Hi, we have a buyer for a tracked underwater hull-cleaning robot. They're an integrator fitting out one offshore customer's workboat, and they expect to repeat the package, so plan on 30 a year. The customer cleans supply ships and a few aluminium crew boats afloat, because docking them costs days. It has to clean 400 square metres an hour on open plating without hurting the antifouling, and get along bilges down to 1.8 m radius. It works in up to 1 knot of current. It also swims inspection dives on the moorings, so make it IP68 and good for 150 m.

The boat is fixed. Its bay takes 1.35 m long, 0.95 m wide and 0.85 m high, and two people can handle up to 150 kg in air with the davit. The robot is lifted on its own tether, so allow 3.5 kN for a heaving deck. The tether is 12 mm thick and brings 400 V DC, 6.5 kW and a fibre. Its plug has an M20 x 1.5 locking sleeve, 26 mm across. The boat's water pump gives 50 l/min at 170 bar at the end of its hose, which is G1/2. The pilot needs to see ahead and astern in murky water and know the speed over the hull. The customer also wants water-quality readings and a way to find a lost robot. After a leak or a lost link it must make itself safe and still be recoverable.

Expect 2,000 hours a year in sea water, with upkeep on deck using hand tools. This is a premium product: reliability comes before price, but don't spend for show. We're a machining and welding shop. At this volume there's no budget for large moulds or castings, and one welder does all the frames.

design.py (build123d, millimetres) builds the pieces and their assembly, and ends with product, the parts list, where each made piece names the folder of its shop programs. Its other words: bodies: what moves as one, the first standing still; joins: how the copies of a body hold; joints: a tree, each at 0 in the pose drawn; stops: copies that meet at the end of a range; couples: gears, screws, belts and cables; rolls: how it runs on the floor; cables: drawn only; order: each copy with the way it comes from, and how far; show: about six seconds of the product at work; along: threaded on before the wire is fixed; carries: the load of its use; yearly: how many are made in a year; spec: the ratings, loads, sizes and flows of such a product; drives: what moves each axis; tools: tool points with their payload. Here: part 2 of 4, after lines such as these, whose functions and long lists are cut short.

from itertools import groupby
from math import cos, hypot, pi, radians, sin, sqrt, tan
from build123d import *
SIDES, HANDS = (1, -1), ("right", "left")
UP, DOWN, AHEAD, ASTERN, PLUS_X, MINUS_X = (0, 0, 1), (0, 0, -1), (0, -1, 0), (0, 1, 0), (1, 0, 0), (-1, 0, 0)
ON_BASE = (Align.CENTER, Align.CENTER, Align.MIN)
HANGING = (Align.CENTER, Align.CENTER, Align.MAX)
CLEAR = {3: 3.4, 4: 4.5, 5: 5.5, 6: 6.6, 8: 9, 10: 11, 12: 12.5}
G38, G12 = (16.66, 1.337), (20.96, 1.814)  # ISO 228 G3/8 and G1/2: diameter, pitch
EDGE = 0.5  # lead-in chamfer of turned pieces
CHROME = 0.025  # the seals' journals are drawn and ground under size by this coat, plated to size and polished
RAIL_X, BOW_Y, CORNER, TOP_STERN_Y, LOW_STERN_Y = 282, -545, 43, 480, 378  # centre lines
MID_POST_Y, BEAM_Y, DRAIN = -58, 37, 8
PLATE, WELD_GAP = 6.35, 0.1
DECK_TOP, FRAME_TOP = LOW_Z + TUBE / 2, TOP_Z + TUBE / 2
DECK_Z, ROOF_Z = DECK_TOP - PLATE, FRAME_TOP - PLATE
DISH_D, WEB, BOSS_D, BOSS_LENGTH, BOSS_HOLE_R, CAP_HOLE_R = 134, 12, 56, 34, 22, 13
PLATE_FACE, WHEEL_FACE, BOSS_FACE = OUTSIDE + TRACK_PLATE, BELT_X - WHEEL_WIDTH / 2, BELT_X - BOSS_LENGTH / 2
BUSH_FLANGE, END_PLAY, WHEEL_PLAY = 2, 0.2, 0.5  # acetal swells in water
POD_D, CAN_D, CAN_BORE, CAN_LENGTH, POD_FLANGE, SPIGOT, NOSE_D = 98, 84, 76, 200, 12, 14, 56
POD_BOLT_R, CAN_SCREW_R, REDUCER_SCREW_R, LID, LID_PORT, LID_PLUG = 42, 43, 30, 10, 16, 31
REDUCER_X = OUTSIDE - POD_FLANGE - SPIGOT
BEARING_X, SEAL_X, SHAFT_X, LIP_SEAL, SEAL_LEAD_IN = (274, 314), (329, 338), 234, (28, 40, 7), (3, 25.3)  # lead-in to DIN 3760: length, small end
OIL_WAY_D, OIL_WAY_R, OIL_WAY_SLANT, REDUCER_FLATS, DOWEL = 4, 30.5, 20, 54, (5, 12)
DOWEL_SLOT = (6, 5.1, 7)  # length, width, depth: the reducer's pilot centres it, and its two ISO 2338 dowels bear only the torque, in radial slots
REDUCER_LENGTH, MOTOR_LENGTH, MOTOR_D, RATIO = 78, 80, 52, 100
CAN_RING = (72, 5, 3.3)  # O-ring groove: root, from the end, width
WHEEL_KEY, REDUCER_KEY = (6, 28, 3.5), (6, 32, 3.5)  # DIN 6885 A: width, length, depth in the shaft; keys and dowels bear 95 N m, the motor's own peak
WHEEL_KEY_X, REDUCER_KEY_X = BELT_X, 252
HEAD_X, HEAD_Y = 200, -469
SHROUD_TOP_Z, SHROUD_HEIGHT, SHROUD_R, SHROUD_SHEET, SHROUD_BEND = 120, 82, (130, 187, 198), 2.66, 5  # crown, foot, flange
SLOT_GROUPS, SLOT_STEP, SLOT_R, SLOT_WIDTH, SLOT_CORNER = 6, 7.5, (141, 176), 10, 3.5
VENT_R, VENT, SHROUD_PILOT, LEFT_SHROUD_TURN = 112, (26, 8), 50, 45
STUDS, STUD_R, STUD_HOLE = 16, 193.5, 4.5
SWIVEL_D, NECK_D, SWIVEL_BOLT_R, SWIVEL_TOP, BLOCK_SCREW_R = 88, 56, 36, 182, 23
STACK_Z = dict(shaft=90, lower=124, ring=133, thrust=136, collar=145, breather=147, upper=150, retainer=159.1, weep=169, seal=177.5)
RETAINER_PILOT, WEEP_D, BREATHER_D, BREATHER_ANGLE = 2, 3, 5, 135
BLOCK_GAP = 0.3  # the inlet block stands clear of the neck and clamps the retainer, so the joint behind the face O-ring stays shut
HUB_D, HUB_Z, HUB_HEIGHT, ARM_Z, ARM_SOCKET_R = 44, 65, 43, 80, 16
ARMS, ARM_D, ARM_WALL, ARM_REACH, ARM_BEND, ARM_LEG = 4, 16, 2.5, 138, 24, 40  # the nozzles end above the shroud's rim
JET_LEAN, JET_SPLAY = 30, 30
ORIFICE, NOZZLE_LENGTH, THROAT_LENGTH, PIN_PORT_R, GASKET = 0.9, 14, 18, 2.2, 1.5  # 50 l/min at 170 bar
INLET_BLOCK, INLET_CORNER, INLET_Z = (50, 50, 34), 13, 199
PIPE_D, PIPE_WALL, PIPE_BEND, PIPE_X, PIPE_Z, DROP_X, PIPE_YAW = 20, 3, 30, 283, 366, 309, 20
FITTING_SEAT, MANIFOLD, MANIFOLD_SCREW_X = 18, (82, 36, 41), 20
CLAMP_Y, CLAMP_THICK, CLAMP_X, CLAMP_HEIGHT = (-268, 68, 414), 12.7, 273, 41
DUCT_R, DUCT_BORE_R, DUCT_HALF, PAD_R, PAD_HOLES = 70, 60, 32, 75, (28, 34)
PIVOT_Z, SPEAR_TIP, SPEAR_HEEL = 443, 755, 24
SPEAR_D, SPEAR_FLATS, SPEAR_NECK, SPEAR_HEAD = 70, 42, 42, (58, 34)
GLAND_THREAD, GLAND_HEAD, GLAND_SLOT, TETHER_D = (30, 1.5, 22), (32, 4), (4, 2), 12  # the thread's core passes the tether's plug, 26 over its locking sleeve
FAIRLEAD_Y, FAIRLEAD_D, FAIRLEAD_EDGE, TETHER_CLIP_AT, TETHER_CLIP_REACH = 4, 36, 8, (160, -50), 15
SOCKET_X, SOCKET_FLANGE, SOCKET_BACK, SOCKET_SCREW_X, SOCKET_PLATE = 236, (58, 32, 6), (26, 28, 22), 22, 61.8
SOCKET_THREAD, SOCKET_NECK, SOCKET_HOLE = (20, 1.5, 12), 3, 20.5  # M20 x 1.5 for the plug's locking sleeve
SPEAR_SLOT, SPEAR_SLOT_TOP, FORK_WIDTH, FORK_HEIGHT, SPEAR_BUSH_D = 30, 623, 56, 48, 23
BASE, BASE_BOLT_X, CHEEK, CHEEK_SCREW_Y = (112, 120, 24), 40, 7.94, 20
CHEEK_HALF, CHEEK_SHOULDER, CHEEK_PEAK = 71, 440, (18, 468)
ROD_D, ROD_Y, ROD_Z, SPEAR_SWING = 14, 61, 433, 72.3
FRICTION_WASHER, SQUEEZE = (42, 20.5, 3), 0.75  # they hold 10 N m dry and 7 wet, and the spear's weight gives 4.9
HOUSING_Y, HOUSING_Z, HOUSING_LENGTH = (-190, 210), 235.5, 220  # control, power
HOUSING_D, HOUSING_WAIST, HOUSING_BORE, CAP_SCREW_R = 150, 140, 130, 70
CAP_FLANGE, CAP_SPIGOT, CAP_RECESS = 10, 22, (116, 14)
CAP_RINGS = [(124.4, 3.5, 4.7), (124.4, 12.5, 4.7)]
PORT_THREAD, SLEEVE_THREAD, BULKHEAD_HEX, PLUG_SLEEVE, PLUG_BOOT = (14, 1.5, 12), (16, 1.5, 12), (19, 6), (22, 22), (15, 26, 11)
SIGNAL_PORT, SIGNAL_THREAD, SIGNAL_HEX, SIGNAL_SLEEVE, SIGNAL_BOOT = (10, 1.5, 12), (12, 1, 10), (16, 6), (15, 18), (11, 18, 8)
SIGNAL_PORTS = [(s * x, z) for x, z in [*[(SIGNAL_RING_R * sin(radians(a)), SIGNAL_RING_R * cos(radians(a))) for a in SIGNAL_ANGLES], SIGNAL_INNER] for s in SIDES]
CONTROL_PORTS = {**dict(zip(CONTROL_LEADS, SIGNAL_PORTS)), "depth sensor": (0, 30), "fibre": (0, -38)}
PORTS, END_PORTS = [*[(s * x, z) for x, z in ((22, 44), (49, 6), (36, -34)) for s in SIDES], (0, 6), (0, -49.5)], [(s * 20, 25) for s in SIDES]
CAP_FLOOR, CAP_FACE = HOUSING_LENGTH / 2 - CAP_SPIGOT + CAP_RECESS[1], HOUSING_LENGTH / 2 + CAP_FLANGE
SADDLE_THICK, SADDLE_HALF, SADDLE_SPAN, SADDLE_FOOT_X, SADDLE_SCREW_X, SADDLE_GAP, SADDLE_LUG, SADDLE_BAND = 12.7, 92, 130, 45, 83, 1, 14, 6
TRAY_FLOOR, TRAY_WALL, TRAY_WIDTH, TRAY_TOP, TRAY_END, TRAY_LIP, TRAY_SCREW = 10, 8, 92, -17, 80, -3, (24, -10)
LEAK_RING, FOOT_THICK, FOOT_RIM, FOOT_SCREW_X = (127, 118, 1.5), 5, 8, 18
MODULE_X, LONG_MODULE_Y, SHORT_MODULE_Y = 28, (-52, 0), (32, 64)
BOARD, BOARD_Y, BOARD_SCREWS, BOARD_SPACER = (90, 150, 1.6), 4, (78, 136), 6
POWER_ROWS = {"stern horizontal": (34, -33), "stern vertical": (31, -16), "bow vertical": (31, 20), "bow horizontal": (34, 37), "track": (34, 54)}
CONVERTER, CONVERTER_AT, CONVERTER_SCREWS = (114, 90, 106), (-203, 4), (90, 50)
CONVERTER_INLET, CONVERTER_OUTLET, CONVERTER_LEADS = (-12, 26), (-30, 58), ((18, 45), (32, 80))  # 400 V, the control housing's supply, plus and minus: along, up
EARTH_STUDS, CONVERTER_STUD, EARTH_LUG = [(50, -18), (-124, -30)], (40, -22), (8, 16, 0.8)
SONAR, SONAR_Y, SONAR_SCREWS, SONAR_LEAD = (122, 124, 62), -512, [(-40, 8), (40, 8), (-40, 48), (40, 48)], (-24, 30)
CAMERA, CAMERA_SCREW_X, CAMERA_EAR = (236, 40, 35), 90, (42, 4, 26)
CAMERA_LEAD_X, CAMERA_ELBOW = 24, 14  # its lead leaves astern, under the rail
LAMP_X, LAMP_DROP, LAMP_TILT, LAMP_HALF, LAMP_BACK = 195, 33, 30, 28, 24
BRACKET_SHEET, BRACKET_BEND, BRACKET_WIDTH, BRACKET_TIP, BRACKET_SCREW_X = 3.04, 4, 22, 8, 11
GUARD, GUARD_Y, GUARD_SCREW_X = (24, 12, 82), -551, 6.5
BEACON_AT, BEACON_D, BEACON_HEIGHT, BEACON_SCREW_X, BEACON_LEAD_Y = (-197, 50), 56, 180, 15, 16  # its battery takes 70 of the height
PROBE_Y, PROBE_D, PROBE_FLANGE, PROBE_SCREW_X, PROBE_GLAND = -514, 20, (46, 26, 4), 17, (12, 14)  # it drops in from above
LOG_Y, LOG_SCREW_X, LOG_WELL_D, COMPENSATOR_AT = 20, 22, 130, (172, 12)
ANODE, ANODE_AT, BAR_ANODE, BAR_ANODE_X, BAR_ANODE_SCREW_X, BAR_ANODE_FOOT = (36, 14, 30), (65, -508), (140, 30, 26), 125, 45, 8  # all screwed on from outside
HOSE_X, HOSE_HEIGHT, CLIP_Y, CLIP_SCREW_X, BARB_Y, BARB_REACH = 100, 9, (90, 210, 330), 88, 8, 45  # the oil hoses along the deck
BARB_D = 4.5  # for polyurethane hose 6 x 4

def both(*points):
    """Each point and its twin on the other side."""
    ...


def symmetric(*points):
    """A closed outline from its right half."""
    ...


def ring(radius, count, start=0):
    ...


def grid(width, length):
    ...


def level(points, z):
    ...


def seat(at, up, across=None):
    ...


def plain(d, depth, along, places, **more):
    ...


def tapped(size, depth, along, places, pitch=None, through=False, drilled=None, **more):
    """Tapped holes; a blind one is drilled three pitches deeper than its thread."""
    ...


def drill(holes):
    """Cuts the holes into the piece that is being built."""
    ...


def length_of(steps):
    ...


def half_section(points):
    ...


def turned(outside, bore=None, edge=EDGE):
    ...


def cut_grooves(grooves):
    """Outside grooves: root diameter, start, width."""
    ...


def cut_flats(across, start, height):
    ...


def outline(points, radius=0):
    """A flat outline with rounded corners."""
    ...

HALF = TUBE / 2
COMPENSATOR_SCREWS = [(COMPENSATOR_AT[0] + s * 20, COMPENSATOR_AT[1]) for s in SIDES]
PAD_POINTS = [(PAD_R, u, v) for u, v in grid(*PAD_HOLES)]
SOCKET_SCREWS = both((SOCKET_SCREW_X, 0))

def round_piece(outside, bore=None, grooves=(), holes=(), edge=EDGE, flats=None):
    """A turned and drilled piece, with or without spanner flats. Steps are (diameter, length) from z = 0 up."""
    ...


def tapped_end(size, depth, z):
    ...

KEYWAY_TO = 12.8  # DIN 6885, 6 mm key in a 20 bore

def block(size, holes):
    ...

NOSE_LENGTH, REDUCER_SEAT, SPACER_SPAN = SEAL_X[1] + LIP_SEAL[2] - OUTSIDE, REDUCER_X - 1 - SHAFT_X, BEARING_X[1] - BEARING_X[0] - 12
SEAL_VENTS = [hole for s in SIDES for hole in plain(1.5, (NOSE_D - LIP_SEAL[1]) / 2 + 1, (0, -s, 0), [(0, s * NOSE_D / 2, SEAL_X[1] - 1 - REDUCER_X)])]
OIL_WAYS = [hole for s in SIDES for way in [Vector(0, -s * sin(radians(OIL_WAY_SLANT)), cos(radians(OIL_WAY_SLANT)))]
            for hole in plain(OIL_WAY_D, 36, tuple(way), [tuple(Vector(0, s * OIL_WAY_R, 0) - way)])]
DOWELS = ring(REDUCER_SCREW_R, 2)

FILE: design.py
HOUSING_JIG_HOLES = SEAL_VENTS + OIL_WAYS
HOUSING_BOLT_HOLES = (tapped(4, 8, UP, level(ring(REDUCER_SCREW_R, 4, 45), 0)) + tapped(6, POD_FLANGE, UP, level(ring(POD_BOLT_R, 4, 45), SPIGOT), through=True)
                      + plain(CLEAR[4], POD_FLANGE, DOWN, level(ring(CAN_SCREW_R, 4), SPIGOT + POD_FLANGE)) + plain(8, 5, DOWN, level(ring(CAN_SCREW_R, 4), SPIGOT + POD_FLANGE), flat=True))
BEARING_HOUSING = dict(
    outside=[(CAN_BORE - 0.06, SPIGOT), (POD_D, POD_FLANGE), (NOSE_D - 0.06, NOSE_LENGTH)],
    bore=[(42, BEARING_X[1] + 12 - REDUCER_X), (35, 3), (LIP_SEAL[1], 16)],  # two open 6004 bearings, two seals 28 x 40 x 7
    grooves=[CAN_RING], holes=HOUSING_JIG_HOLES + HOUSING_BOLT_HOLES)
SPACER_WAIST = (39, 4, SPACER_SPAN - 8)
BEARING_SPACER = dict(outside=[(41.9, SPACER_SPAN)], bore=[(35, SPACER_SPAN)], grooves=[SPACER_WAIST],
                      holes=[hole for x, y in ring(1, 4) for hole in plain(6, 4, (-x, -y, 0), [(x * SPACER_WAIST[0] / 2, y * SPACER_WAIST[0] / 2, SPACER_SPAN / 2)])])
INNER_SPACER = dict(outside=[(26, SPACER_SPAN)], bore=[(20.1, SPACER_SPAN)])
OUTPUT_SHAFT = dict(outside=[(19.98, REDUCER_SEAT), (19.98, 1, 20.01), (20.01, BEARING_X[1] + 12 - REDUCER_X), (26, 3), (LIP_SEAL[0] - 2 * CHROME, BOSS_FACE - SEAL_LEAD_IN[0] - SEAL_X[0]),
                             (LIP_SEAL[0] - 2 * CHROME, *SEAL_LEAD_IN), (19.98, BOSS_LENGTH - EDGE)], grooves=[(19, BEARING_X[0] - SHAFT_X - 1.3, 1.3)])  # DIN 471 groove
OUTPUT_SHAFT["holes"] = tapped_end(8, 14, length_of(OUTPUT_SHAFT["outside"]))
KEYSEATS = [(WHEEL_KEY, WHEEL_KEY_X - SHAFT_X, 10), (REDUCER_KEY, REDUCER_KEY_X - SHAFT_X, 10)]  # key, middle, shaft radius


def waisted_tube(length, d, waist, bore, land, screw_r, turn):
    """A pressure tube with a thick collar, a seal land and four M4 holes at each end."""
    collar, slope = 18, (d - waist) / 2
    return dict(outside=[(d, collar), (d, slope, waist), (waist, length - 2 * (collar + slope)), (waist, slope, d), (d, collar)],
                bore=[(bore + 1.5, 2, bore), (bore, land), (bore - 2, length - 2 * land - 4), (bore, land), (bore, 2, bore + 1.5)],
                holes=tapped(4, 11, UP, level(ring(screw_r, 4, turn), 0)) + tapped(4, 11, DOWN, level(ring(screw_r, 4, turn), length)))


def jacking_holes(radius, flange, z, turn):
    """Two M4 screws in these bear on the tube's end and push the spigot out."""
    return tapped(4, flange, DOWN, level(ring(radius, 2, turn), z), through=True)


MOTOR_CAN = waisted_tube(CAN_LENGTH, POD_D, CAN_D, CAN_BORE, SPIGOT, CAN_SCREW_R, 0)
LID_PLUGS = ring(LID_PLUG, 2, 90)  # oil is pumped in at the lower one until it runs clear of air from the upper one
CAN_LID = dict(outside=[(CAN_BORE - 0.06, SPIGOT), (POD_D, LID)], grooves=[CAN_RING],
               holes=plain(CLEAR[4], LID, DOWN, level(ring(CAN_SCREW_R, 4), SPIGOT + LID)) + tapped(12, 12, DOWN, both((LID_PORT, 0, SPIGOT + LID)), pitch=1.5, drilled=SPIGOT + LID)
               + tapped(6, 10, DOWN, level(LID_PLUGS, SPIGOT + LID), drilled=SPIGOT + LID) + jacking_holes(CAN_SCREW_R, LID, SPIGOT + LID, 45))


def make_bearing_housing():
    with BuildPart() as part:
        add(round_piece(**BEARING_HOUSING))
        with BuildSketch():
            with Locations(*DOWELS):
                SlotOverall(*DOWEL_SLOT[:2])
        extrude(amount=DOWEL_SLOT[2], mode=Mode.SUBTRACT)
    return part.part


def make_bearing_spacer():
    return round_piece(**BEARING_SPACER)


def make_inner_spacer():  # with the bearing spacer it lets both bearings be pressed on and in by their rings
    return round_piece(**INNER_SPACER)


def make_output_shaft():
    with BuildPart() as part:
        add(round_piece(**OUTPUT_SHAFT))
        for (width, length, depth), middle, radius in KEYSEATS:
            with BuildSketch(Plane.YZ.offset(radius - depth)):
                with Locations((0, middle)):
                    SlotOverall(length, width, rotation=90)
            extrude(amount=depth, mode=Mode.SUBTRACT)
    return part.part


def make_motor_can():
    return round_piece(**MOTOR_CAN)


def make_can_lid():
    return round_piece(**CAN_LID)


def make_key(width, length, depth):
    with BuildPart() as part:
        with BuildSketch(Plane.YZ):
            SlotOverall(length, width, rotation=90)
        extrude(amount=width)
    return part.part


def make_reducer_case():
    """Its mounting face is z = 0; the pilot holds the inner bearing's outer ring, and the flange's flats leave the oil ways open."""
    with BuildPart() as part:
        revolve(half_section([(18, 3), (20.98, 3), (20.98, 0), (35, 0), (35, -6), (MOTOR_D / 2, -6), (MOTOR_D / 2, -REDUCER_LENGTH), (6, -REDUCER_LENGTH),
                              (6, 6 - REDUCER_LENGTH), (22, 6 - REDUCER_LENGTH), (22, -26), (16.05, -26), (16.05, -2), (18, -2)]), Axis.Z)
        with Locations((0, REDUCER_FLATS, 0), (0, -REDUCER_FLATS, 0)):
            Box(2 * REDUCER_FLATS, REDUCER_FLATS, 6, align=HANGING, mode=Mode.SUBTRACT)
        drill(plain(CLEAR[4], 6, DOWN, level(ring(REDUCER_SCREW_R, 4, 45), 0)) + plain(DOWEL[0], 6, DOWN, level(DOWELS, 0)))
    return part.part


def make_reducer_output():
    with BuildPart() as part:
        revolve(half_section([(10, -2), (16, -2), (16, -26.2), (21.5, -26.2), (21.5, 6.2 - REDUCER_LENGTH), (4.5, 6.2 - REDUCER_LENGTH), (4.5, -56), (0, -56), (0, -3 - REDUCER_SEAT), (10, -3 - REDUCER_SEAT)]), Axis.Z)
        Box(KEYWAY_TO, REDUCER_KEY[0], 3 + REDUCER_SEAT, align=(Align.MIN, Align.CENTER, Align.MAX), mode=Mode.SUBTRACT)
    return part.part


def make_motor_stator():
    with BuildPart() as part:
        revolve(half_section([(4.05, 0), (MOTOR_D / 2, 0), (MOTOR_D / 2, -68), (20, -68), (20, -MOTOR_LENGTH), (0, -MOTOR_LENGTH), (0, -74), (4.05, -74),
                              (4.05, -62), (13.5, -62), (13.5, -8), (4.05, -8)]), Axis.Z)
    return part.part


def make_motor_rotor():
    with BuildPart() as part:
        revolve(half_section([(0, 20), (4, 20), (4, -8.2), (13, -8.2), (13, -61.8), (4, -61.8), (4, -73), (0, -73)]), Axis.Z)
    return part.part


def make_lip_seal(shaft, outside, width):
    """Its open side is z = 0."""
    section = [(1, 0), (1, 1), (0.2, 1), (-0.04, 0.3), (0.14, 0.15), (0.42, 0.8), (0.7, 0.8), (0.7, 0)]
    with BuildPart() as part:
        revolve(half_section([((shaft + u * (outside - shaft)) / 2, v * width) for u, v in section]), Axis.Z)
    return part.part


def make_circlip():
    with BuildPart() as part:
        with BuildSketch():
            Circle(12.8)
            Circle(9.5, mode=Mode.SUBTRACT)
            with Locations((11, 0)):
                Rectangle(6, 3, mode=Mode.SUBTRACT)
        extrude(amount=1.2)
    return part.part


def make_compensator():
    with BuildPart() as part:
        revolve(turned([(70, 26), (62, 84), (70, 12), (12, 14)], edge=1.5), Axis.Z)
        with BuildSketch(Plane.YZ):  # hose barbs
            with Locations(*both((BARB_Y, HOSE_HEIGHT))):
                Circle(BARB_D / 2)
        extrude(amount=-BARB_REACH)
        drill(tapped(6, 12, UP, [(x - COMPENSATOR_AT[0], 0, 0) for x, _ in COMPENSATOR_SCREWS], through=True))
    return part.part


# ================================================================ cleaning heads
def shroud_inside():
    """Corners of the shroud's inner face as (radius, z), from the middle of the crown outward."""
    crown, foot, flange = SHROUD_R
    shift = SHROUD_SHEET * (hypot(foot - crown, SHROUD_HEIGHT) - (foot - crown)) / SHROUD_HEIGHT
    return [(SHROUD_PILOT / 2, -SHROUD_SHEET), (crown - shift, -SHROUD_SHEET), (foot - shift, -SHROUD_HEIGHT - SHROUD_SHEET), (flange, -SHROUD_HEIGHT - SHROUD_SHEET)]


def shroud_section():
    crown, foot, flange = SHROUD_R
    inside, outside = shroud_inside(), [(SHROUD_PILOT / 2, 0), (crown, 0), (foot, -SHROUD_HEIGHT), (flange, -SHROUD_HEIGHT)]
    with BuildSketch(mode=Mode.PRIVATE) as wall:
        Polygon(*inside, *outside[::-1], align=None)
        for corner, radius in ((inside[1], SHROUD_BEND), (outside[2], SHROUD_BEND), (outside[1], SHROUD_BEND + SHROUD_SHEET), (inside[2], SHROUD_BEND + SHROUD_SHEET)):
            fillet(wall.vertices().sort_by_distance(corner)[0], radius)
    return wall.face()


SHROUD_HOLES = plain(CLEAR[6], SHROUD_SHEET, DOWN, level(ring(SWIVEL_BOLT_R, 8), 0)) + plain(STUD_HOLE, SHROUD_SHEET, DOWN, level(ring(STUD_R, STUDS), -SHROUD_HEIGHT))


def make_shroud():
    with BuildPart() as part:
        revolve(Plane.XZ * shroud_section(), Axis.Z)
        with BuildSketch():
            for turn in (-SLOT_STEP, 0, SLOT_STEP):
                with PolarLocations(sum(SLOT_R) / 2, SLOT_GROUPS, turn):
                    RectangleRounded(SLOT_R[1] - SLOT_R[0], SLOT_WIDTH, SLOT_CORNER)
            with PolarLocations(VENT_R, SLOT_GROUPS):
                SlotOverall(*VENT, rotation=90)
        extrude(amount=-SHROUD_HEIGHT, mode=Mode.SUBTRACT)
        drill(SHROUD_HOLES)
    return part.part


RIM_STUD_LENGTH = 13
RIM_STUD = dict(outside=[(2.5, RIM_STUD_LENGTH - 1, 4.5), (7, 1), (STUD_HOLE, SHROUD_SHEET), (6, 0.5), (6, 1.5, 3)], edge=0)  # finger, collar, stem and barb
SWIVEL_Z = SHROUD_TOP_Z - SHROUD_SHEET + 0.1
# The bearings are packed full of marine grease between two lip seals. The grease in the breather passes the sea's pressure on to them,
# so the lips bear none of it. What passes the slipper ring leaves by the weep holes.
LOWER_SEAL, UPPER_SEAL = (15, 24, 5), (10, 18, 4)
RETAINER_TOP, RETAINER_RING = SWIVEL_TOP + RETAINER_PILOT, (29, 2, 2.7)


def weep_holes(outside, inside, z):
    return [hole for x, y in ring(1, 2, 45) for hole in plain(WEEP_D, (outside - inside) / 2 + 0.2, (-x, -y, 0), [(x * outside / 2, y * outside / 2, z)])]


SWIVEL_WEEPS = weep_holes(NECK_D, 32, STACK_Z["weep"] - SWIVEL_Z)
SWIVEL_BREATHER = [hole for x, y in ring(1, 1, BREATHER_ANGLE)
                   for hole in plain(BREATHER_D, (SWIVEL_D - 32) / 2 + 0.5, (-x, -y, 0), [(x * SWIVEL_D / 2, y * SWIVEL_D / 2, STACK_Z["breather"] - SWIVEL_Z)])]
NECK_TOP = SWIVEL_TOP - BLOCK_GAP
SWIVEL_HOUSING = dict(
    outside=[(SHROUD_PILOT - 0.4, SHROUD_TOP_Z - SWIVEL_Z), (SWIVEL_D, DECK_Z - SHROUD_TOP_Z), (NECK_D, NECK_TOP - DECK_Z)],
    bore=[LOWER_SEAL[1:], (22, STACK_Z["lower"] - SWIVEL_Z - LOWER_SEAL[2]), (32, SWIVEL_TOP - 3 - STACK_Z["lower"]), (36, 3 - BLOCK_GAP)],  # two 6002 bearings
    holes=tapped(6, 12, UP, level(ring(SWIVEL_BOLT_R, 4), SHROUD_TOP_Z - SWIVEL_Z), drilled=DECK_Z - SHROUD_TOP_Z) + tapped(6, 12, DOWN, level(ring(SWIVEL_BOLT_R, 4), DECK_Z - SWIVEL_Z))
    + tapped(5, 12.5, DOWN, level(ring(BLOCK_SCREW_R, 4), NECK_TOP - SWIVEL_Z)) + SWIVEL_WEEPS + SWIVEL_BREATHER)
SHAFT_THREAD, NOZZLE_THREAD = (15, 1, 16), (12, 1, 14)  # diameter, pitch, length; the jets' torque tightens the hub on its shaft
SHAFT_NOSE = 3  # it seats on a copper gasket in the hub
LOWER_JOURNAL = 14.95 - 2 * CHROME  # 15 h11 when plated, so that washer and bearing pass over it without touching
SWIVEL_SHAFT = dict(outside=[(13, SHAFT_NOSE), (15, SHAFT_THREAD[2]), (LOWER_JOURNAL, 14), (LOWER_JOURNAL, 1, 15.01), (15.01, 21), (20, 5), (15.01, 9.5), (UPPER_SEAL[0] - 2 * CHROME, 23.5)],
                    bore=[(6, 93)], edge=0.4)
SHAFT_FLATS = (13, 20.5, 6.5)  # across, start, height
THRUST_CUP = 6  # it centres the thrust bearing's seat; the upper bearing floats above it and takes none of the water's push
THRUST_RING = dict(outside=[(31.9, 3 + THRUST_CUP)], bore=[(22, 3), (28.2, THRUST_CUP)], edge=0.3)
RETAINER_RECESS, RETAINER_LAND, WEEP_Z = 1.5, 3.5, STACK_Z["weep"] - STACK_Z["retainer"]
SEAL_RETAINER = dict(outside=[(31.95, SWIVEL_TOP - 3 - STACK_Z["retainer"]), (35.8, 3 + RETAINER_PILOT)],
                     bore=[(24, RETAINER_RECESS), UPPER_SEAL[1:], (13, STACK_Z["seal"] - STACK_Z["retainer"] - RETAINER_RECESS - UPPER_SEAL[2] - RETAINER_LAND),
                           (10.2, RETAINER_LAND), (16, 5), (22, 1.5)],
                     grooves=[RETAINER_RING, (29, WEEP_Z - 2, 4)], holes=weep_holes(29, 13, WEEP_Z), edge=0.3)
HUB_THREAD, HUB_SEAT = 17, HUB_Z + HUB_HEIGHT - STACK_Z["shaft"] + GASKET
ROTOR_HUB = dict(outside=[(HUB_D - 8, 4, HUB_D), (HUB_D, HUB_HEIGHT - 8), (HUB_D, 4, HUB_D - 8)],
                 holes=plain(7, HUB_Z + HUB_HEIGHT - ARM_Z, DOWN, [(0, 0, HUB_HEIGHT)])
                 + tapped(SHAFT_THREAD[0], HUB_THREAD, DOWN, [(0, 0, HUB_HEIGHT)], pitch=SHAFT_THREAD[1], drilled=HUB_SEAT, flat=True)
                 + [hole for x, y in ring(HUB_D / 2, ARMS) for d, depth, flat in ((8, HUB_D / 2, False), (ARM_D + 0.5, HUB_D / 2 - ARM_SOCKET_R, True))
                    for hole in plain(d, depth, (-2 * x / HUB_D, -2 * y / HUB_D, 0), [(x, y, ARM_Z - HUB_Z)], flat=flat)])
NOZZLE_RING, ARM_MOUTH = (10.6, NOZZLE_LENGTH, 2), (13, 2.5)  # an O-ring in the thread's relief seals; the shoulder seats on the arm at 8 N m
NOZZLE_BODY = dict(outside=[(11, 4, ARM_D), (ARM_D, NOZZLE_LENGTH - 4), (12, NOZZLE_THREAD[2])], bore=[(0, 2), (8, NOZZLE_LENGTH + NOZZLE_THREAD[2] - 2)],
                   grooves=[NOZZLE_RING], holes=plain(4, 2, UP, [(0, 0, 0)]), edge=0.3)
NOZZLE_FLATS = (14, 5, 7)
NOZZLE_PIN = dict(outside=[(1.5, 8, 2.5), (2.5, 3), (8.03, 4)], holes=plain(1.6, 4, DOWN, level(ring(PIN_PORT_R, 3), 15)), edge=0.2)


def make_rim_stud():
    return round_piece(**RIM_STUD)


def make_swivel_housing():
    return round_piece(**SWIVEL_HOUSING)


def make_swivel_shaft():
    return round_piece(**SWIVEL_SHAFT, flats=SHAFT_FLATS)


def make_thrust_ring():
    return round_piece(**THRUST_RING)


def make_seal_retainer():
    return round_piece(**SEAL_RETAINER)


def make_rotor_hub():
    return round_piece(**ROTOR_HUB)


def make_nozzle_body():
    return round_piece(**NOZZLE_BODY, flats=NOZZLE_FLATS)


def make_nozzle_pin():  # centre pin and ported retainer in one piece
    return round_piece(**NOZZLE_PIN)


def make_throat():
    return round_piece([(8, THROAT_LENGTH)], [(ORIFICE, 1.3), (ORIFICE, THROAT_LENGTH - 1.3, 6)], edge=0.2)


JET = Vector(sin(radians(JET_SPLAY)), 0, -cos(radians(JET_SPLAY)))
ARM_TIP = Vector(ARM_REACH, 0, 0) + JET * ARM_LEG
ARM_PATH = [(ARM_SOCKET_R, 0, 0), (ARM_REACH, 0, 0), tuple(ARM_TIP)]
ARM_THREAD = NOZZLE_THREAD[2] + 2
ARM_SEAT = plain(*ARM_MOUTH, tuple(-JET), ARM_PATH[-1:], countersink=ARM_MOUTH[0] + 0.6)


def pipe_path(side):
    drop_y, end = HEAD_Y + DROP_X - HEAD_X, (INLET_BLOCK[0] / 2 + FITTING_SEAT) / sqrt(2)
    return [(side * x, y, z) for x, y, z in ((MANIFOLD[0] / 2 + FITTING_SEAT, TOP_STERN_Y, PIPE_Z), (PIPE_X, TOP_STERN_Y, PIPE_Z), (PIPE_X, drop_y + (DROP_X - PIPE_X) / tan(radians(PIPE_YAW)), PIPE_Z),
                                             (DROP_X, drop_y, PIPE_Z), (DROP_X, drop_y, INLET_Z), (HEAD_X + end, HEAD_Y + end, INLET_Z))]


def bent_tube(corners, radius, d, wall, holes=()):
    with BuildPart() as part:
        with BuildLine() as path:
            FilletPolyline(*corners, radius=radius)
        with BuildSketch(Plane(corners[0], z_dir=Vector(corners[1]) - Vector(corners[0]))):
            Circle(d / 2)
            Circle(d / 2 - wall, mode=Mode.SUBTRACT)
        sweep(path=path.wire())
        drill(holes)
    return part.part


def make_rotor_arm():
    return bent_tube(ARM_PATH, ARM_BEND, ARM_D, ARM_WALL, plain(NOZZLE_THREAD[0], ARM_THREAD, tuple(-JET), ARM_PATH[-1:]) + ARM_SEAT)


def make_right_pipe():
    return bent_tube(pipe_path(1), PIPE_BEND, PIPE_D, PIPE_WALL)


def make_left_pipe():
    return bent_tube(pipe_path(-1), PIPE_BEND, PIPE_D, PIPE_WALL)


INLET_PORT = (INLET_BLOCK[0] / 2, 0, INLET_Z - SWIVEL_TOP)
INLET_BLOCK_HOLES = (plain(CLEAR[5], INLET_BLOCK[2], DOWN, level(ring(BLOCK_SCREW_R, 4, 45), INLET_BLOCK[2])) + plain(11, INLET_PORT[2] + 8, UP, [(0, 0, 0)])
                     + plain(36, RETAINER_PILOT, UP, [(0, 0, 0)], flat=True)
                     + tapped(G38[0], 14, MINUS_X, [INLET_PORT], pitch=G38[1], drilled=18) + plain(10, INLET_PORT[0], MINUS_X, [INLET_PORT]))
MANIFOLD_PORT_Z = PIPE_Z - FRAME_TOP
MANIFOLD_HOLES = ([hole for s in SIDES for hole in tapped(G38[0], 14, (-s, 0, 0), [(s * MANIFOLD[0] / 2, 0, MANIFOLD_PORT_Z)], pitch=G38[1], drilled=17)
                   + plain(11, MANIFOLD[0] / 2, (-s, 0, 0), [(s * MANIFOLD[0] / 2, 0, MANIFOLD_PORT_Z)])]
                  + tapped(G12[0], 15, AHEAD, [(0, MANIFOLD[1] / 2, MANIFOLD_PORT_Z)], pitch=G12[1], drilled=23) + tapped(5, 11.5, UP, both((MANIFOLD_SCREW_X, 0, 0))))


def make_inlet_block():
    with BuildPart() as part:
        with BuildSketch():
            RectangleRounded(*INLET_BLOCK[:2], INLET_CORNER)
        extrude(amount=INLET_BLOCK[2])
        drill(INLET_BLOCK_HOLES)
    return part.part


def make_manifold():
    return block(MANIFOLD, MANIFOLD_HOLES)


CLAMP_FOOT = PIPE_Z - FRAME_TOP - PIPE_D / 2 - 0.1

CLAMP_HOLES = tapped(5, CLAMP_FOOT, ASTERN, [(0, 0, CLAMP_THICK / 2)], through=True)


def make_pipe_clamp():
    inner, outer = CLAMP_X - RAIL_X, HALF
    with BuildPart() as part:
        with BuildSketch():
            add(outline([(inner, 0), (outer + 1, 0), (outer + 1, CLAMP_HEIGHT), (inner, CLAMP_HEIGHT)], 2))
            with Locations((PIPE_X - RAIL_X - PIPE_D / 2, PIPE_Z - FRAME_TOP)):
                SlotCenterToCenter(PIPE_D, PIPE_D + 0.2, mode=Mode.SUBTRACT)
        extrude(amount=CLAMP_THICK)
        drill(CLAMP_HOLES)
    return part.part


def hex_fitting(thread, thread_length, stack, bore):
    """A screw-in part that seats on z = 0; stack: (across, length, hexagonal) from there up."""
    with BuildPart() as part:
        Cylinder(thread / 2, thread_length, align=HANGING)
        z = 0
        for across, length, hexagonal in stack:
            with BuildSketch(Plane.XY.offset(z)):
                RegularPolygon(across / 2, 6, major_radius=False) if hexagonal else Circle(across / 2)
            extrude(amount=length)
            z += length
        drill([hole for d, start, end in bore for hole in plain(d, end - start, UP, [(0, 0, start)])])
    return part.part


def make_tube_fitting():
    return hex_fitting(G38[0], 12, [(27, 10, True), (24, 6, False), (30, 18, True), (26, 3, False)], [(10, -12, FITTING_SEAT), (PIPE_D, FITTING_SEAT, 37)])


def make_hose_nipple():
    return hex_fitting(G12[0], 13, [(27, 10, True), (G12[0], 14, False)], [(12, -13, 24)])


# ================================================================ thrusters: flooded outrunners; z is the way of the wash
def make_thruster_body(pod_r, nose):
    with BuildPart() as part:
        with BuildSketch(Plane.XZ):  # duct
            with BuildLine():
                ThreePointArc((DUCT_BORE_R, 6 - DUCT_HALF), (DUCT_BORE_R + 5, 1 - DUCT_HALF), (DUCT_R, 6 - DUCT_HALF))
                Polyline((DUCT_R, 6 - DUCT_HALF), (DUCT_R, 4), (DUCT_BORE_R + 3, DUCT_HALF), (DUCT_BORE_R, DUCT_HALF), (DUCT_BORE_R, 6 - DUCT_HALF))
            make_face()
        revolve(axis=Axis.Z)
        with BuildSketch(Plane.XZ):  # nose cone with the driver, bearing tube and stator
            with BuildLine():
                RadiusArc((0, -nose), (pod_r, 33 - nose), -34.3)
                Polyline((pod_r, 33 - nose), (pod_r, -16), (6, -16), (6, -10), (pod_r - 8, -10), (pod_r - 8, 12), (4.05, 12), (4.05, -32), (0, -32), (0, -nose))
            make_face()
        revolve(axis=Axis.Z)
        cut_grooves([(2 * pod_r - 1.5, 33 - nose, 1)])  # the nose cone's seam
        with BuildSketch(Plane.XY.offset(-27)):  # four arms
            with PolarLocations((pod_r + DUCT_BORE_R) / 2 + 1, 4):
                Rectangle(DUCT_BORE_R - pod_r + 6, 5)
        extrude(amount=10)
        with BuildSketch(Plane.YZ.offset(PAD_R)):
            RectangleRounded(PAD_HOLES[0] + 14, PAD_HOLES[1] + 14, 6)
        extrude(amount=DUCT_BORE_R + 1 - PAD_R)
        drill(tapped(5, 11.5, MINUS_X, PAD_POINTS, through=True))
    return part.part


def make_propeller(pod_r):
    with BuildPart() as blade:
        for radius, chord, angle in ((pod_r - 4, 24, 46), (40, 42, 27), (56, 32, 19)):
            with BuildSketch(Plane.YZ.offset(radius)):
                Polygon((-chord / 2, -0.3), (0, -1.4), (chord / 2, -0.3), (chord / 2, 0.3), (0, 1.4), (-chord / 2, 0.3), rotation=angle)
        loft()
    with BuildPart() as part:
        with BuildSketch(Plane.XZ):  # magnet rotor, tail cone and shaft
            with BuildLine():
                RadiusArc((pod_r, 22), (0, 62), -60)
                Polyline((0, 62), (0, -30), (4, -30), (4, 12.2), (pod_r - 7.4, 12.2), (pod_r - 7.4, -15), (pod_r, -15), (pod_r, 22))
            make_face()
        revolve(axis=Axis.Z)
        with PolarLocations(0, 3, 60):
            add(blade.part)
    return part.part


# ================================================================ lifting spear
SPEAR_Z, SPEAR_TOP = PIVOT_Z - SPEAR_HEEL, SPEAR_TIP - GLAND_HEAD[1]
SPEAR = dict(outside=[(SPEAR_D, 204), (SPEAR_D, 29, SPEAR_NECK), (SPEAR_NECK, 50), (SPEAR_HEAD[0], 8), (SPEAR_HEAD[0], SPEAR_TOP - SPEAR_Z - 291, SPEAR_HEAD[1])],
             holes=tapped(GLAND_THREAD[0], GLAND_THREAD[2] + 3, DOWN, [(0, 0, SPEAR_TOP - SPEAR_Z)], pitch=GLAND_THREAD[1], drilled=SPEAR_TOP - SPEAR_SLOT_TOP + SPEAR_SLOT / 2, flat=True))
GLAND_LENGTH, GLAND_RELIEF = GLAND_THREAD[2] + GLAND_HEAD[1], 3
TETHER_GLAND = dict(outside=[(GLAND_THREAD[0], GLAND_THREAD[2]), (SPEAR_HEAD[1], GLAND_HEAD[1], GLAND_HEAD[0])],
                    bore=[(21, 14, TETHER_D + 1), (TETHER_D + 1, 2), (TETHER_D + 1, GLAND_LENGTH - 16, 22)], grooves=[(GLAND_THREAD[0] - 2.2, GLAND_THREAD[2] - GLAND_RELIEF, GLAND_RELIEF)])
SPEAR_EYE = plain(SPEAR_BUSH_D, FORK_WIDTH, MINUS_X, [(FORK_WIDTH / 2, 0, SPEAR_HEEL)])


def make_spear():
    with BuildPart() as part:
        add(round_piece(**SPEAR))
        with Locations((0, SPEAR_FLATS, 0), (0, -SPEAR_FLATS, 0)):
            Box(SPEAR_D, SPEAR_FLATS, length_of(SPEAR["outside"][:2]), align=ON_BASE, mode=Mode.SUBTRACT)
        cut_flats(FORK_WIDTH, 0, FORK_HEIGHT)
        with BuildSketch(Plane.XZ):
            SlotOverall(2 * (SPEAR_SLOT_TOP - SPEAR_Z), SPEAR_SLOT, rotation=90)
        extrude(amount=SPEAR_FLATS, both=True, mode=Mode.SUBTRACT)
        drill(SPEAR_EYE)
    return part.part


def make_tether_gland():
    """The cone on the tether's strength member seats in its taper, and the tether's bend stiffener in its flare."""
    with BuildPart() as part:
        add(round_piece(**TETHER_GLAND))
        with Locations((0, 0, GLAND_LENGTH)):  # for the driver
            Box(SPEAR_D, *GLAND_SLOT, align=HANGING, mode=Mode.SUBTRACT)
    return part.part


BASE_BOLTS = grid(2 * BASE_BOLT_X, 2 * BEAM_Y)
BASE_HOLES = (plain(CLEAR[10], BASE[2], DOWN, level(BASE_BOLTS, BASE[2]))
              + [hole for s in SIDES for hole in tapped(8, 14, (-s, 0, 0), [(s * BASE[0] / 2, t * CHEEK_SCREW_Y, BASE[2] / 2) for t in SIDES])])
CHEEK_SCREW_Z = FRAME_TOP + BASE[2] / 2 - PIVOT_Z
CHEEK_HOLES = plain(20, CHEEK, DOWN, [(0, 0, CHEEK)], ream=True) + plain(CLEAR[6], CHEEK, DOWN, both((ROD_Y, ROD_Z - PIVOT_Z, CHEEK)))
TIE_ROD = dict(outside=[(ROD_D, BASE[0])], holes=tapped_end(6, 14, 0) + tapped_end(6, 14, BASE[0]))
CHEEK_FACE = BASE[0] / 2 + CHEEK
PIN_LENGTH = 2 * CHEEK_FACE - END_PLAY
SPEAR_PIN = dict(outside=[(19.95, PIN_LENGTH), (26, 3)], holes=tapped_end(6, 12, 0))
SPACER_LENGTH = (BASE[0] - FORK_WIDTH) / 2 - FRICTION_WASHER[2] + SQUEEZE
SPEAR_SPACER = dict(outside=[(44, SPACER_LENGTH)], bore=[(20.2, SPACER_LENGTH)])
SPEAR_SLEEVE = dict(outside=[(28, SPEAR_SLOT - 0.05)], bore=[(20.2, SPEAR_SLOT - 0.05)])


def make_spear_base():
    with BuildPart() as part:
        Box(*BASE, align=ON_BASE)
        with Locations((0, FAIRLEAD_Y, 0)):
            Cylinder(FAIRLEAD_D / 2, BASE[2], align=ON_BASE, mode=Mode.SUBTRACT)
        fillet(part.edges().filter_by(GeomType.CIRCLE), FAIRLEAD_EDGE)
        drill(BASE_HOLES)
    return part.part


def make_cheek():
    with BuildPart() as part:
        with BuildSketch():
            add(outline(symmetric((CHEEK_HALF, FRAME_TOP + 0.5 - PIVOT_Z), (CHEEK_HALF, CHEEK_SHOULDER - PIVOT_Z), (CHEEK_PEAK[0], CHEEK_PEAK[1] - PIVOT_Z)), 10))
            with Locations(*both((CHEEK_SCREW_Y, CHEEK_SCREW_Z))):
                Circle(CLEAR[8] / 2, mode=Mode.SUBTRACT)
        extrude(amount=CHEEK)
        drill(CHEEK_HOLES)
    return part.part


def make_tie_rod():
    return round_piece(**TIE_ROD)


def make_spear_pin():
    return round_piece(**SPEAR_PIN)


def make_spear_spacer():
    return round_piece(**SPEAR_SPACER)


def make_spear_sleeve():  # it keeps the tines from giving way to the friction washers
    return round_piece(**SPEAR_SLEEVE)


def make_friction_washer():
    return make_ring(*FRICTION_WASHER)


# ================================================================ electronics housings
HOUSING_TUBE = waisted_tube(HOUSING_LENGTH, HOUSING_D, HOUSING_WAIST, HOUSING_BORE, CAP_SPIGOT, CAP_SCREW_R, 45)
CAP_LENGTH = CAP_SPIGOT + CAP_FLANGE


def port_holes(thread, places):
    size, pitch, depth = thread
    return tapped(size, depth + 2, DOWN, level(places, CAP_LENGTH), pitch=pitch, drilled=CAP_LENGTH - CAP_RECESS[1])


def housing_cap(holes):
    return dict(outside=[(HOUSING_BORE - 0.08, CAP_SPIGOT), (HOUSING_D, CAP_FLANGE)], bore=[CAP_RECESS, (0, CAP_LENGTH - CAP_RECESS[1])], grooves=CAP_RINGS,
                holes=[*plain(CLEAR[4], CAP_FLANGE, DOWN, level(ring(CAP_SCREW_R, 4, 45), CAP_LENGTH)), *jacking_holes(CAP_SCREW_R, CAP_FLANGE, CAP_LENGTH, 0), *holes])


TRAY_HOLES = tapped(4, 9, UP, both((*TRAY_SCREW, CAP_RECESS[1])))
HOUSING_CAP, END_CAP = housing_cap(port_holes(PORT_THREAD, PORTS) + TRAY_HOLES), housing_cap(port_holes(PORT_THREAD, END_PORTS))
CONTROL_CAP = housing_cap(port_holes(SIGNAL_PORT, [*SIGNAL_PORTS, CONTROL_PORTS["depth sensor"]]) + port_holes(PORT_THREAD, [CONTROL_PORTS["fibre"]]) + TRAY_HOLES)
SADDLE_DROP = HOUSING_Z - DECK_TOP
SADDLE_HOLES = tapped(6, 12, ASTERN, both((SADDLE_FOOT_X, -SADDLE_DROP, SADDLE_THICK / 2))) + tapped(6, 13, AHEAD, both((SADDLE_SCREW_X, -SADDLE_GAP / 2, SADDLE_THICK / 2)))
SADDLE_CAP_HOLES = plain(CLEAR[6], SADDLE_LUG, AHEAD, both((SADDLE_SCREW_X, SADDLE_GAP / 2 + SADDLE_LUG, SADDLE_THICK / 2)))


def make_housing_tube():
    return round_piece(**HOUSING_TUBE)


def make_housing_cap():
    return round_piece(**HOUSING_CAP)


def make_control_cap():
    return round_piece(**CONTROL_CAP)


def make_end_cap():
    return round_piece(**END_CAP)


def make_saddle():
    with BuildPart() as part:
        with BuildSketch():
            add(outline(symmetric((SADDLE_FOOT_X + 15, -SADDLE_DROP), (SADDLE_HALF, -SADDLE_DROP / 2), (SADDLE_HALF, -SADDLE_GAP / 2)), 2))
            Circle(HOUSING_WAIST / 2, mode=Mode.SUBTRACT)
        extrude(amount=SADDLE_THICK)
        drill(SADDLE_HOLES)
    return part.part


def make_saddle_cap():
    with BuildPart() as part:
        with BuildSketch():
            Circle(HOUSING_WAIST / 2 + SADDLE_BAND)
            with Locations((0, SADDLE_GAP / 2)):
                Rectangle(HOUSING_D * 2, HOUSING_D, align=(Align.CENTER, Align.MIN), mode=Mode.INTERSECT)
                RectangleRounded(2 * SADDLE_HALF, SADDLE_LUG, 2, align=(Align.CENTER, Align.MIN))
            Circle(HOUSING_WAIST / 2, mode=Mode.SUBTRACT)
        extrude(amount=SADDLE_THICK)
        drill(SADDLE_CAP_HOLES)
    return part.part


def bent_strip(corners, thickness, radius):
    """Section of a bent sheet: the corners of its outer face, with the metal on their left."""
    with BuildSketch(mode=Mode.PRIVATE) as strip:
        with BuildLine():
            FilletPolyline(*corners, radius=radius + thickness)
            offset(amount=thickness, side=Side.LEFT)
        make_face()
    return strip.sketch


MODULE_SCREWS = both(*[(MODULE_X, y) for y in LONG_MODULE_Y + SHORT_MODULE_Y])
TRAY_Z, LIP_FACE = TRAY_TOP - TRAY_FLOOR, TRAY_WALL - CAP_FLOOR
BOARD_HOLES, FOOT_SCREWS = [(x, BOARD_Y + y) for x, y in grid(*BOARD_SCREWS)], both((FOOT_SCREW_X, TRAY_TOP - TRAY_FLOOR / 2))
FLOOR_HOLES = plain(CLEAR[3], TRAY_FLOOR, DOWN, level(MODULE_SCREWS, TRAY_TOP)) + tapped(3, TRAY_FLOOR, DOWN, level(BOARD_HOLES, TRAY_TOP), through=True)
END_HOLES = plain(CLEAR[4], TRAY_WALL, ASTERN, both((TRAY_SCREW[0], -CAP_FLOOR, TRAY_SCREW[1]))) + tapped(4, 9, AHEAD, [(x, TRAY_END, z) for x, z in FOOT_SCREWS])


def make_tray():
    """It leads the modules' heat into the cap and the sea: 1 K/W with its joints, or 25 K at the most."""
    with BuildPart() as part:
        with BuildSketch(Plane.YZ):
            Polygon((-CAP_FLOOR, TRAY_Z), (TRAY_END, TRAY_Z), (TRAY_END, TRAY_TOP), (LIP_FACE, TRAY_TOP), (LIP_FACE, TRAY_LIP), (-CAP_FLOOR, TRAY_LIP), align=None)
        extrude(amount=TRAY_WIDTH / 2, both=True)
        drill(FLOOR_HOLES + END_HOLES)
    return part.part


def make_tray_foot():
    """It guides the tray's free end along the tube, and carries the far leak ring."""
    with BuildPart() as part:
        with BuildSketch():
            Circle(LEAK_RING[0] / 2)
            Circle(LEAK_RING[0] / 2 - FOOT_RIM, mode=Mode.SUBTRACT)
            with Locations((0, FOOT_SCREWS[0][1])):
                Rectangle(LEAK_RING[0], TRAY_FLOOR + 4)
            Circle(LEAK_RING[0] / 2, mode=Mode.INTERSECT)
            with Locations(*FOOT_SCREWS):
                Circle(CLEAR[4] / 2, mode=Mode.SUBTRACT)
        extrude(amount=FOOT_THICK)
    return part.part


INLET_SOCKET, OUTLET_SOCKET = (seat((CONVERTER[0] / 2, *at), PLUS_X) for at in (CONVERTER_INLET, CONVERTER_OUTLET))


def make_converter():
    """Potted in a finned case that stands in the sea: its 260 W of loss warm it by 7 K."""
    length, width, height = CONVERTER
    with BuildPart() as part:
        Box(*CONVERTER, align=ON_BASE)
        with GridLocations(12, width, 9, 2):
            Box(7, 24, height, align=ON_BASE, mode=Mode.SUBTRACT)
        with Locations(INLET_SOCKET):
            add(round_piece([BULKHEAD_HEX, SLEEVE_THREAD[::2]]))
        with Locations(OUTLET_SOCKET):
            add(round_piece([SIGNAL_HEX, SIGNAL_THREAD[::2]]))
        drill(tapped(6, 12, UP, level(grid(*CONVERTER_SCREWS), 0), through=True) + tapped(4, 9, DOWN, [(*CONVERTER_STUD, height)], through=True))
    return part.part


def make_earth_lug():
    width, length, thickness = EARTH_LUG
    with BuildPart() as part:
        with BuildSketch():
            with Locations((length / 2 - width / 2, 0)):
                SlotOverall(length, width)
            Circle(CLEAR[4] / 2, mode=Mode.SUBTRACT)
        extrude(amount=thickness)
    return part.part


def bare_board(pegs=()):
    with BuildPart() as part:
        with BuildSketch():
            Rectangle(*BOARD[:2])
            with GridLocations(*BOARD_SCREWS, 2, 2):
                Circle(1.6, mode=Mode.SUBTRACT)
        extrude(amount=BOARD[2])
        drill(plain(1.8, BOARD[2], UP, level(pegs, 0)))
    return part.part


def make_control_board():
    return bare_board()


def make_power_board():
    """Each drive's Mega-Fit plug has a locating peg."""
    return bare_board([(s * (x + (8.2 if "vertical" in name else 5.3)), y - s * 5.6) for name, (x, y) in POWER_ROWS.items() for s in SIDES])


def make_module(width, screw_y, height, screw_x):
    """A potted module that hangs under the tray, with four or two M3 holes in its base."""
    length = screw_y[1] - screw_y[0]
    with BuildPart() as part:
        with BuildSketch():
            RectangleRounded(width, length + 20, 3)
        extrude(amount=-height)
        drill(tapped(3, 7, DOWN, [(x, s * length / 2, 0) for x in screw_x for s in SIDES], through=True))
    return part.part


PENETRATOR_BORE = 8.4


def make_penetrator():
    return hex_fitting(12, 10, [(16, 8, True), (14, 12, False)], [(PENETRATOR_BORE, -10, 20)])


def port_fitting(top, bore=()):
    return hex_fitting(PORT_THREAD[0], PORT_THREAD[2], [(*BULKHEAD_HEX, True), (*top, False)], bore)


def make_bulkhead():
    return port_fitting(SLEEVE_THREAD[::2])


def make_signal_bulkhead():
    return hex_fitting(*SIGNAL_PORT[::2], [(*SIGNAL_HEX, True), (*SIGNAL_THREAD[::2], False)], [])


def make_plug(sleeve, boot, thread):
    """A keyed plug, moulded onto its cable, inside its locking sleeve."""
    return round_piece([sleeve, boot], [thread[::2], (0, sleeve[1] + boot[1] - thread[2])])


def make_vent_plug():
    return port_fitting((12, 5))


def make_relief_valve():
    return port_fitting((16, 8), [(6, -PORT_THREAD[2], 4)])


def make_depth_sensor():
    return hex_fitting(*SIGNAL_PORT[::2], [(*SIGNAL_HEX, True)], [(5, 2, SIGNAL_HEX[1])])


def make_oil_nipple():
    return hex_fitting(12, 10, [(16, 8, True), (BARB_D, 12, False)], [(3, -10, 20)])


def make_oil_plug():
    return hex_fitting(6, 8, [(10, 4, True)], [])


SOCKET_NOSE, CLIP_FOOT = PLATE + SOCKET_NECK + SOCKET_THREAD[2], 4


def make_tether_socket():
    """It looks down through its plate; its tails leave the potted back inboard, between the lift beams."""
    with BuildPart() as part:
        with BuildSketch():
            SlotOverall(*SOCKET_FLANGE[:2])
            with Locations(*SOCKET_SCREWS):
                Circle(CLEAR[5] / 2, mode=Mode.SUBTRACT)
        extrude(amount=SOCKET_FLANGE[2])
        with BuildSketch():
            RectangleRounded(*SOCKET_BACK[:2], 2)
        extrude(amount=SOCKET_BACK[2])
        with Locations((0, 0, -SOCKET_NOSE)):
            add(round_piece([(SOCKET_THREAD[0], SOCKET_NOSE + 1)], [(14, SOCKET_THREAD[2]), (0, SOCKET_NOSE + 1 - SOCKET_THREAD[2])]))
    return part.part


def make_tether_clip():
    """Its screw is the origin; the tether lies along x."""
    with BuildPart() as part:
        with BuildSketch(Plane.YZ):
            with Locations((-6, 0)):
                Rectangle(TETHER_CLIP_REACH + 6, CLIP_FOOT, align=(Align.MIN, Align.MIN))
            with Locations((TETHER_CLIP_REACH, TETHER_D / 2 + 3)):
                Circle(TETHER_D / 2 + 2.5)
                Circle(TETHER_D / 2, mode=Mode.SUBTRACT)
        extrude(amount=6, both=True)
        drill(plain(CLEAR[4], CLIP_FOOT, UP, [(0, 0, 0)]))
    return part.part


# ================================================================ sensors and lamps
def make_sonar():
    width, length, height = SONAR
    with BuildPart() as part:
        with BuildSketch(Plane.YZ):
            Polygon((16 - length / 2, 0), (length / 2, 0), (length / 2, height), (18 - length / 2, height), (-length / 2, height - 28), (-length / 2, 12), align=None)
        extrude(amount=width / 2, both=True)
        with BuildSketch():
            Polygon(*symmetric((width / 2 - 10, -length / 2), (width / 2, 34 - length / 2), (width / 2, length / 2)), align=None)
        extrude(amount=height, mode=Mode.INTERSECT)
        with BuildSketch(Plane.XY.offset(height)):  # shoulders beside the transducer's brow
            for s in SIDES:
                Polygon(*[(s * x, y) for x, y in ((30, -length / 2), (width / 2, -length / 2), (width / 2, 0), (40, -18))][::s], align=None)
        extrude(amount=-8, mode=Mode.SUBTRACT)
        with BuildSketch(Plane.XZ.offset(length / 2 - 18)):  # shield on the brow
            Polygon(*symmetric((12, height - 24), (24, height - 4)), align=None)
        extrude(amount=17)
        with BuildSketch(Plane.XZ.offset(length / 2 - 1.5)):  # seam over the acoustic window
            with Locations((0, height - 32)):
                Rectangle(width, 1.5)
        extrude(amount=1.5, mode=Mode.SUBTRACT)
        with BuildSketch(Plane.XY.offset(height)):
            with Locations((0, 22)):
                RectangleRounded(70, 56, 8)
        extrude(amount=-1.5, mode=Mode.SUBTRACT)
        drill(tapped(5, 12, UP, level(SONAR_SCREWS, 0), through=True))
    return part.part


def make_camera():
    """Stereo camera bar; its back is y = 0."""
    length, depth, height = CAMERA
    with BuildPart() as part:
        Box(*CAMERA, align=(Align.CENTER, Align.MAX, Align.CENTER))
        fillet(part.edges().filter_by(Axis.X), 3)
        for s in SIDES:
            with Locations(seat((s * length / 2, -depth / 2 - 2, 0), (s, 0, 0))):
                add(round_piece([(43, 12), (20, 5)] if s > 0 else [(43, 12)], edge=1.5))
            with Locations(seat((s * (length / 2 + 12), -depth / 2 - 2, 0), (s, 0, 0))), PolarLocations(16, 6):
                Cylinder(2.5, 2, align=ON_BASE)
            with Locations((s * (length + CAMERA_EAR[0]) / 2, 0, 0)):  # an ear that lies on the rail, with its two screws
                Box(*CAMERA_EAR, align=(Align.CENTER, Align.MAX, Align.CENTER))
            with Locations(*[seat((s * (length / 2 + CAMERA_EAR[0] - 7), -CAMERA_EAR[1], t * 7), AHEAD) for t in SIDES]):
                Cylinder(3.5, 3, align=ON_BASE)
        with Locations((CAMERA_LEAD_X, 0, 2 - height / 2)):  # cable elbow
            Box(CAMERA_ELBOW, CAMERA_ELBOW, CAMERA_ELBOW + 2, align=(Align.CENTER, Align.MAX, Align.MAX))
        drill(plain(17, 1, ASTERN, [(x, -depth, 0) for x in (-98, -72, 36)]) + tapped(5, 12, AHEAD, both((CAMERA_SCREW_X, 0, 0)), through=True))
    return part.part


def make_lamp():
    """It shines along z and tilts about x."""
    with BuildPart() as part:
        with Locations((0, 0, -LAMP_BACK)):
            add(round_piece([(30, 6, 40), (40, LAMP_BACK + 6), (54, 10)], [(0, LAMP_BACK + 19), (38, 3)], edge=1))
        Cylinder(7, 2 * LAMP_HALF, rotation=(0, 90, 0))
        with Locations((0, 0, 22)), PolarLocations(23, 6):
            Cylinder(2.5, 2, align=ON_BASE)
        drill([hole for s in SIDES for hole in tapped(5, 9, (-s, 0, 0), [(s * LAMP_HALF, 0, 0)], through=True)])
    return part.part


BRACKET_HALF, BRACKET_LEG = LAMP_HALF + BRACKET_SHEET, LAMP_DROP + BRACKET_WIDTH / 2
BRACKET_HOLES = plain(CLEAR[4], BRACKET_SHEET, DOWN, both((BRACKET_SCREW_X, 0, 0))) \
    + [hole for s in SIDES for hole in plain(CLEAR[5], BRACKET_SHEET, (-s, 0, 0), [(s * BRACKET_HALF, 0, -LAMP_DROP)])]


def make_lamp_bracket():
    with BuildPart() as part:
        extrude(Plane.XZ * bent_strip([(BRACKET_HALF, -BRACKET_LEG), (BRACKET_HALF, 0), (-BRACKET_HALF, 0), (-BRACKET_HALF, -BRACKET_LEG)], BRACKET_SHEET, BRACKET_BEND), amount=BRACKET_WIDTH / 2, both=True)
        fillet(part.edges().filter_by(Axis.X).group_by(Axis.Z)[0], BRACKET_TIP)
        drill(BRACKET_HOLES)
    return part.part


GUARD_HOLES = tapped(5, 11.5, DOWN, both((GUARD_SCREW_X, 0, GUARD[2])))


def make_probe_guard():
    return block(GUARD, GUARD_HOLES)


def make_beacon():
    with BuildPart() as part:
        revolve(turned([(BEACON_D, BEACON_HEIGHT - 26), (BEACON_D - 12, 20), (BEACON_D, 6)], [(0, BEACON_HEIGHT - 2), (30, 2)], edge=1), Axis.Z)
        with Locations((0, 0, BEACON_HEIGHT - 26)), PolarLocations(BEACON_D / 2 - 5, 6):  # cage bolts round the flash tube
            Cylinder(3, 28, align=ON_BASE)
        drill(tapped(5, 12, UP, both((BEACON_SCREW_X, BEAM_Y - BEACON_AT[1], 0)), through=True))
    return part.part


def make_probe():
    with BuildPart() as part:
        with Locations((0, 0, -102)):
            add(round_piece([(14, 6, PROBE_D), (PROBE_D, 96 + PROBE_FLANGE[2]), PROBE_GLAND], edge=0))
        with BuildSketch():
            SlotOverall(*PROBE_FLANGE[:2])
            with Locations(*both((PROBE_SCREW_X, 0))):
                Circle(CLEAR[4] / 2, mode=Mode.SUBTRACT)
        extrude(amount=PROBE_FLANGE[2])
    return part.part


def make_doppler_log():
    with BuildPart() as part:
        with Locations((0, 0, -60)):
            add(round_piece([(20, 9, 66), (66, 51)]))
        drill(tapped(6, 12, DOWN, both((LOG_SCREW_X, 0, 0)), through=True))
    return part.part


def make_cable_clip():  # open at the top
    reach = HOSE_X - CLIP_SCREW_X
    with BuildPart() as part:
        with BuildSketch(Plane.XZ):
            Polygon((-6, 0), (reach + 5, 0), (reach + 5, HOSE_HEIGHT + 4), (reach - 5, HOSE_HEIGHT + 4), (reach - 5, CLIP_FOOT), (-6, CLIP_FOOT), align=None)
            with Locations((reach, HOSE_HEIGHT)):
                Circle(3.1, mode=Mode.SUBTRACT)
                Rectangle(5, HOSE_HEIGHT, align=(Align.CENTER, Align.MIN), mode=Mode.SUBTRACT)
        extrude(amount=5, both=True)
        drill(plain(CLEAR[4], CLIP_FOOT, UP, [(0, 0, 0)]))
    return part.part


def make_anode():
    return round_piece([ANODE], [(CLEAR[6], ANODE[1])])


def make_bar_anode():  # cast round a strap, on which its screws bear
    screws = both((BAR_ANODE_SCREW_X, 0, BAR_ANODE[2]))
    with BuildPart() as part:
        with BuildSketch():
            RectangleRounded(*BAR_ANODE[:2], 6)
        extrude(amount=BAR_ANODE[2], taper=3)
        drill(plain(CLEAR[6], BAR_ANODE[2], DOWN, screws) + plain(12, BAR_ANODE[2] - BAR_ANODE_FOOT, DOWN, screws))
    return part.part


# ================================================================ standard parts
def make_cap_screw(d, length):  # ISO 4762
    head, key = {3: (5.5, 2.5), 4: (7, 3), 5: (8.5, 4), 6: (10, 5), 8: (13, 6), 10: (16, 8)}[d]
    return socket_screw([(0, -length), (d / 2, -length), (d / 2, 0), (head / 2, 0), (head / 2, 0.9 * d), (0.45 * head, d), (0, d)], key, d, 0.55 * d)


def make_button_screw(d, length):  # ISO 7380
    head, key = {3: (5.7, 2), 4: (7.6, 2.5), 5: (9.5, 3), 6: (10.5, 4), 8: (14, 5)}[d]
    return socket_screw([(0, -length), (d / 2, -length), (d / 2, 0), (head / 2, 0), (head / 2, 0.08 * d), (0.45 * head, 0.22 * d), (0.65 * key, 0.55 * d), (0, 0.55 * d)], key, 0.55 * d, 0.35 * d)


def make_countersunk_screw(d, length):  # ISO 10642
    return socket_screw([(0, -length), (d / 2, -length), (d / 2, -0.62 * d), (1.12 * d, 0), (0, 0)], {5: 3, 6: 4}[d], 0, 2.2)


def socket_screw(points, key, top, depth):
    with BuildPart() as part:
        revolve(half_section(points), Axis.Z)
        with BuildSketch(Plane.XY.offset(top)):
            RegularPolygon(key / 2, 6, major_radius=False)
        extrude(amount=-depth, mode=Mode.SUBTRACT)
    return part.part


def make_lock_nut(d):  # ISO 7040
    across, height, collar = {6: (10, 5.2, 1.8), 12: (18, 10.8, 3.6)}[d]
    with BuildPart() as part:
        with BuildSketch():
            RegularPolygon(across / 2, 6, major_radius=False)
        extrude(amount=height)
        Cylinder(0.47 * across, height + collar, align=ON_BASE)
        Cylinder(d / 2, height + collar, align=ON_BASE, mode=Mode.SUBTRACT)
    return part.part


def make_hex_bolt(d, length):  # ISO 4017
    return hex_fitting(d, length, [(*{6: (10, 4)}[d], True)], [])


def make_nut(d):  # ISO 4032
    across, height = {6: (10, 5.2)}[d]
    with BuildPart() as part:
        with BuildSketch():
            RegularPolygon(across / 2, 6, major_radius=False)
            Circle(d / 2, mode=Mode.SUBTRACT)
        extrude(amount=height)
    return part.part


def make_ring(outside, bore, height):
    """Washers, spacers, bushes and the rings of bearings."""
    with BuildPart() as part:
        with BuildSketch():
            Circle(outside / 2)
            Circle(bore / 2, mode=Mode.SUBTRACT)
        extrude(amount=height)
    return part.part


def make_dowel(d, length):  # ISO 2338
    return round_piece([(d, length)])


def make_o_ring(bore, cord):
    with BuildPart() as part:
        Torus((bore + cord) / 2, cord / 2)
    return part.part
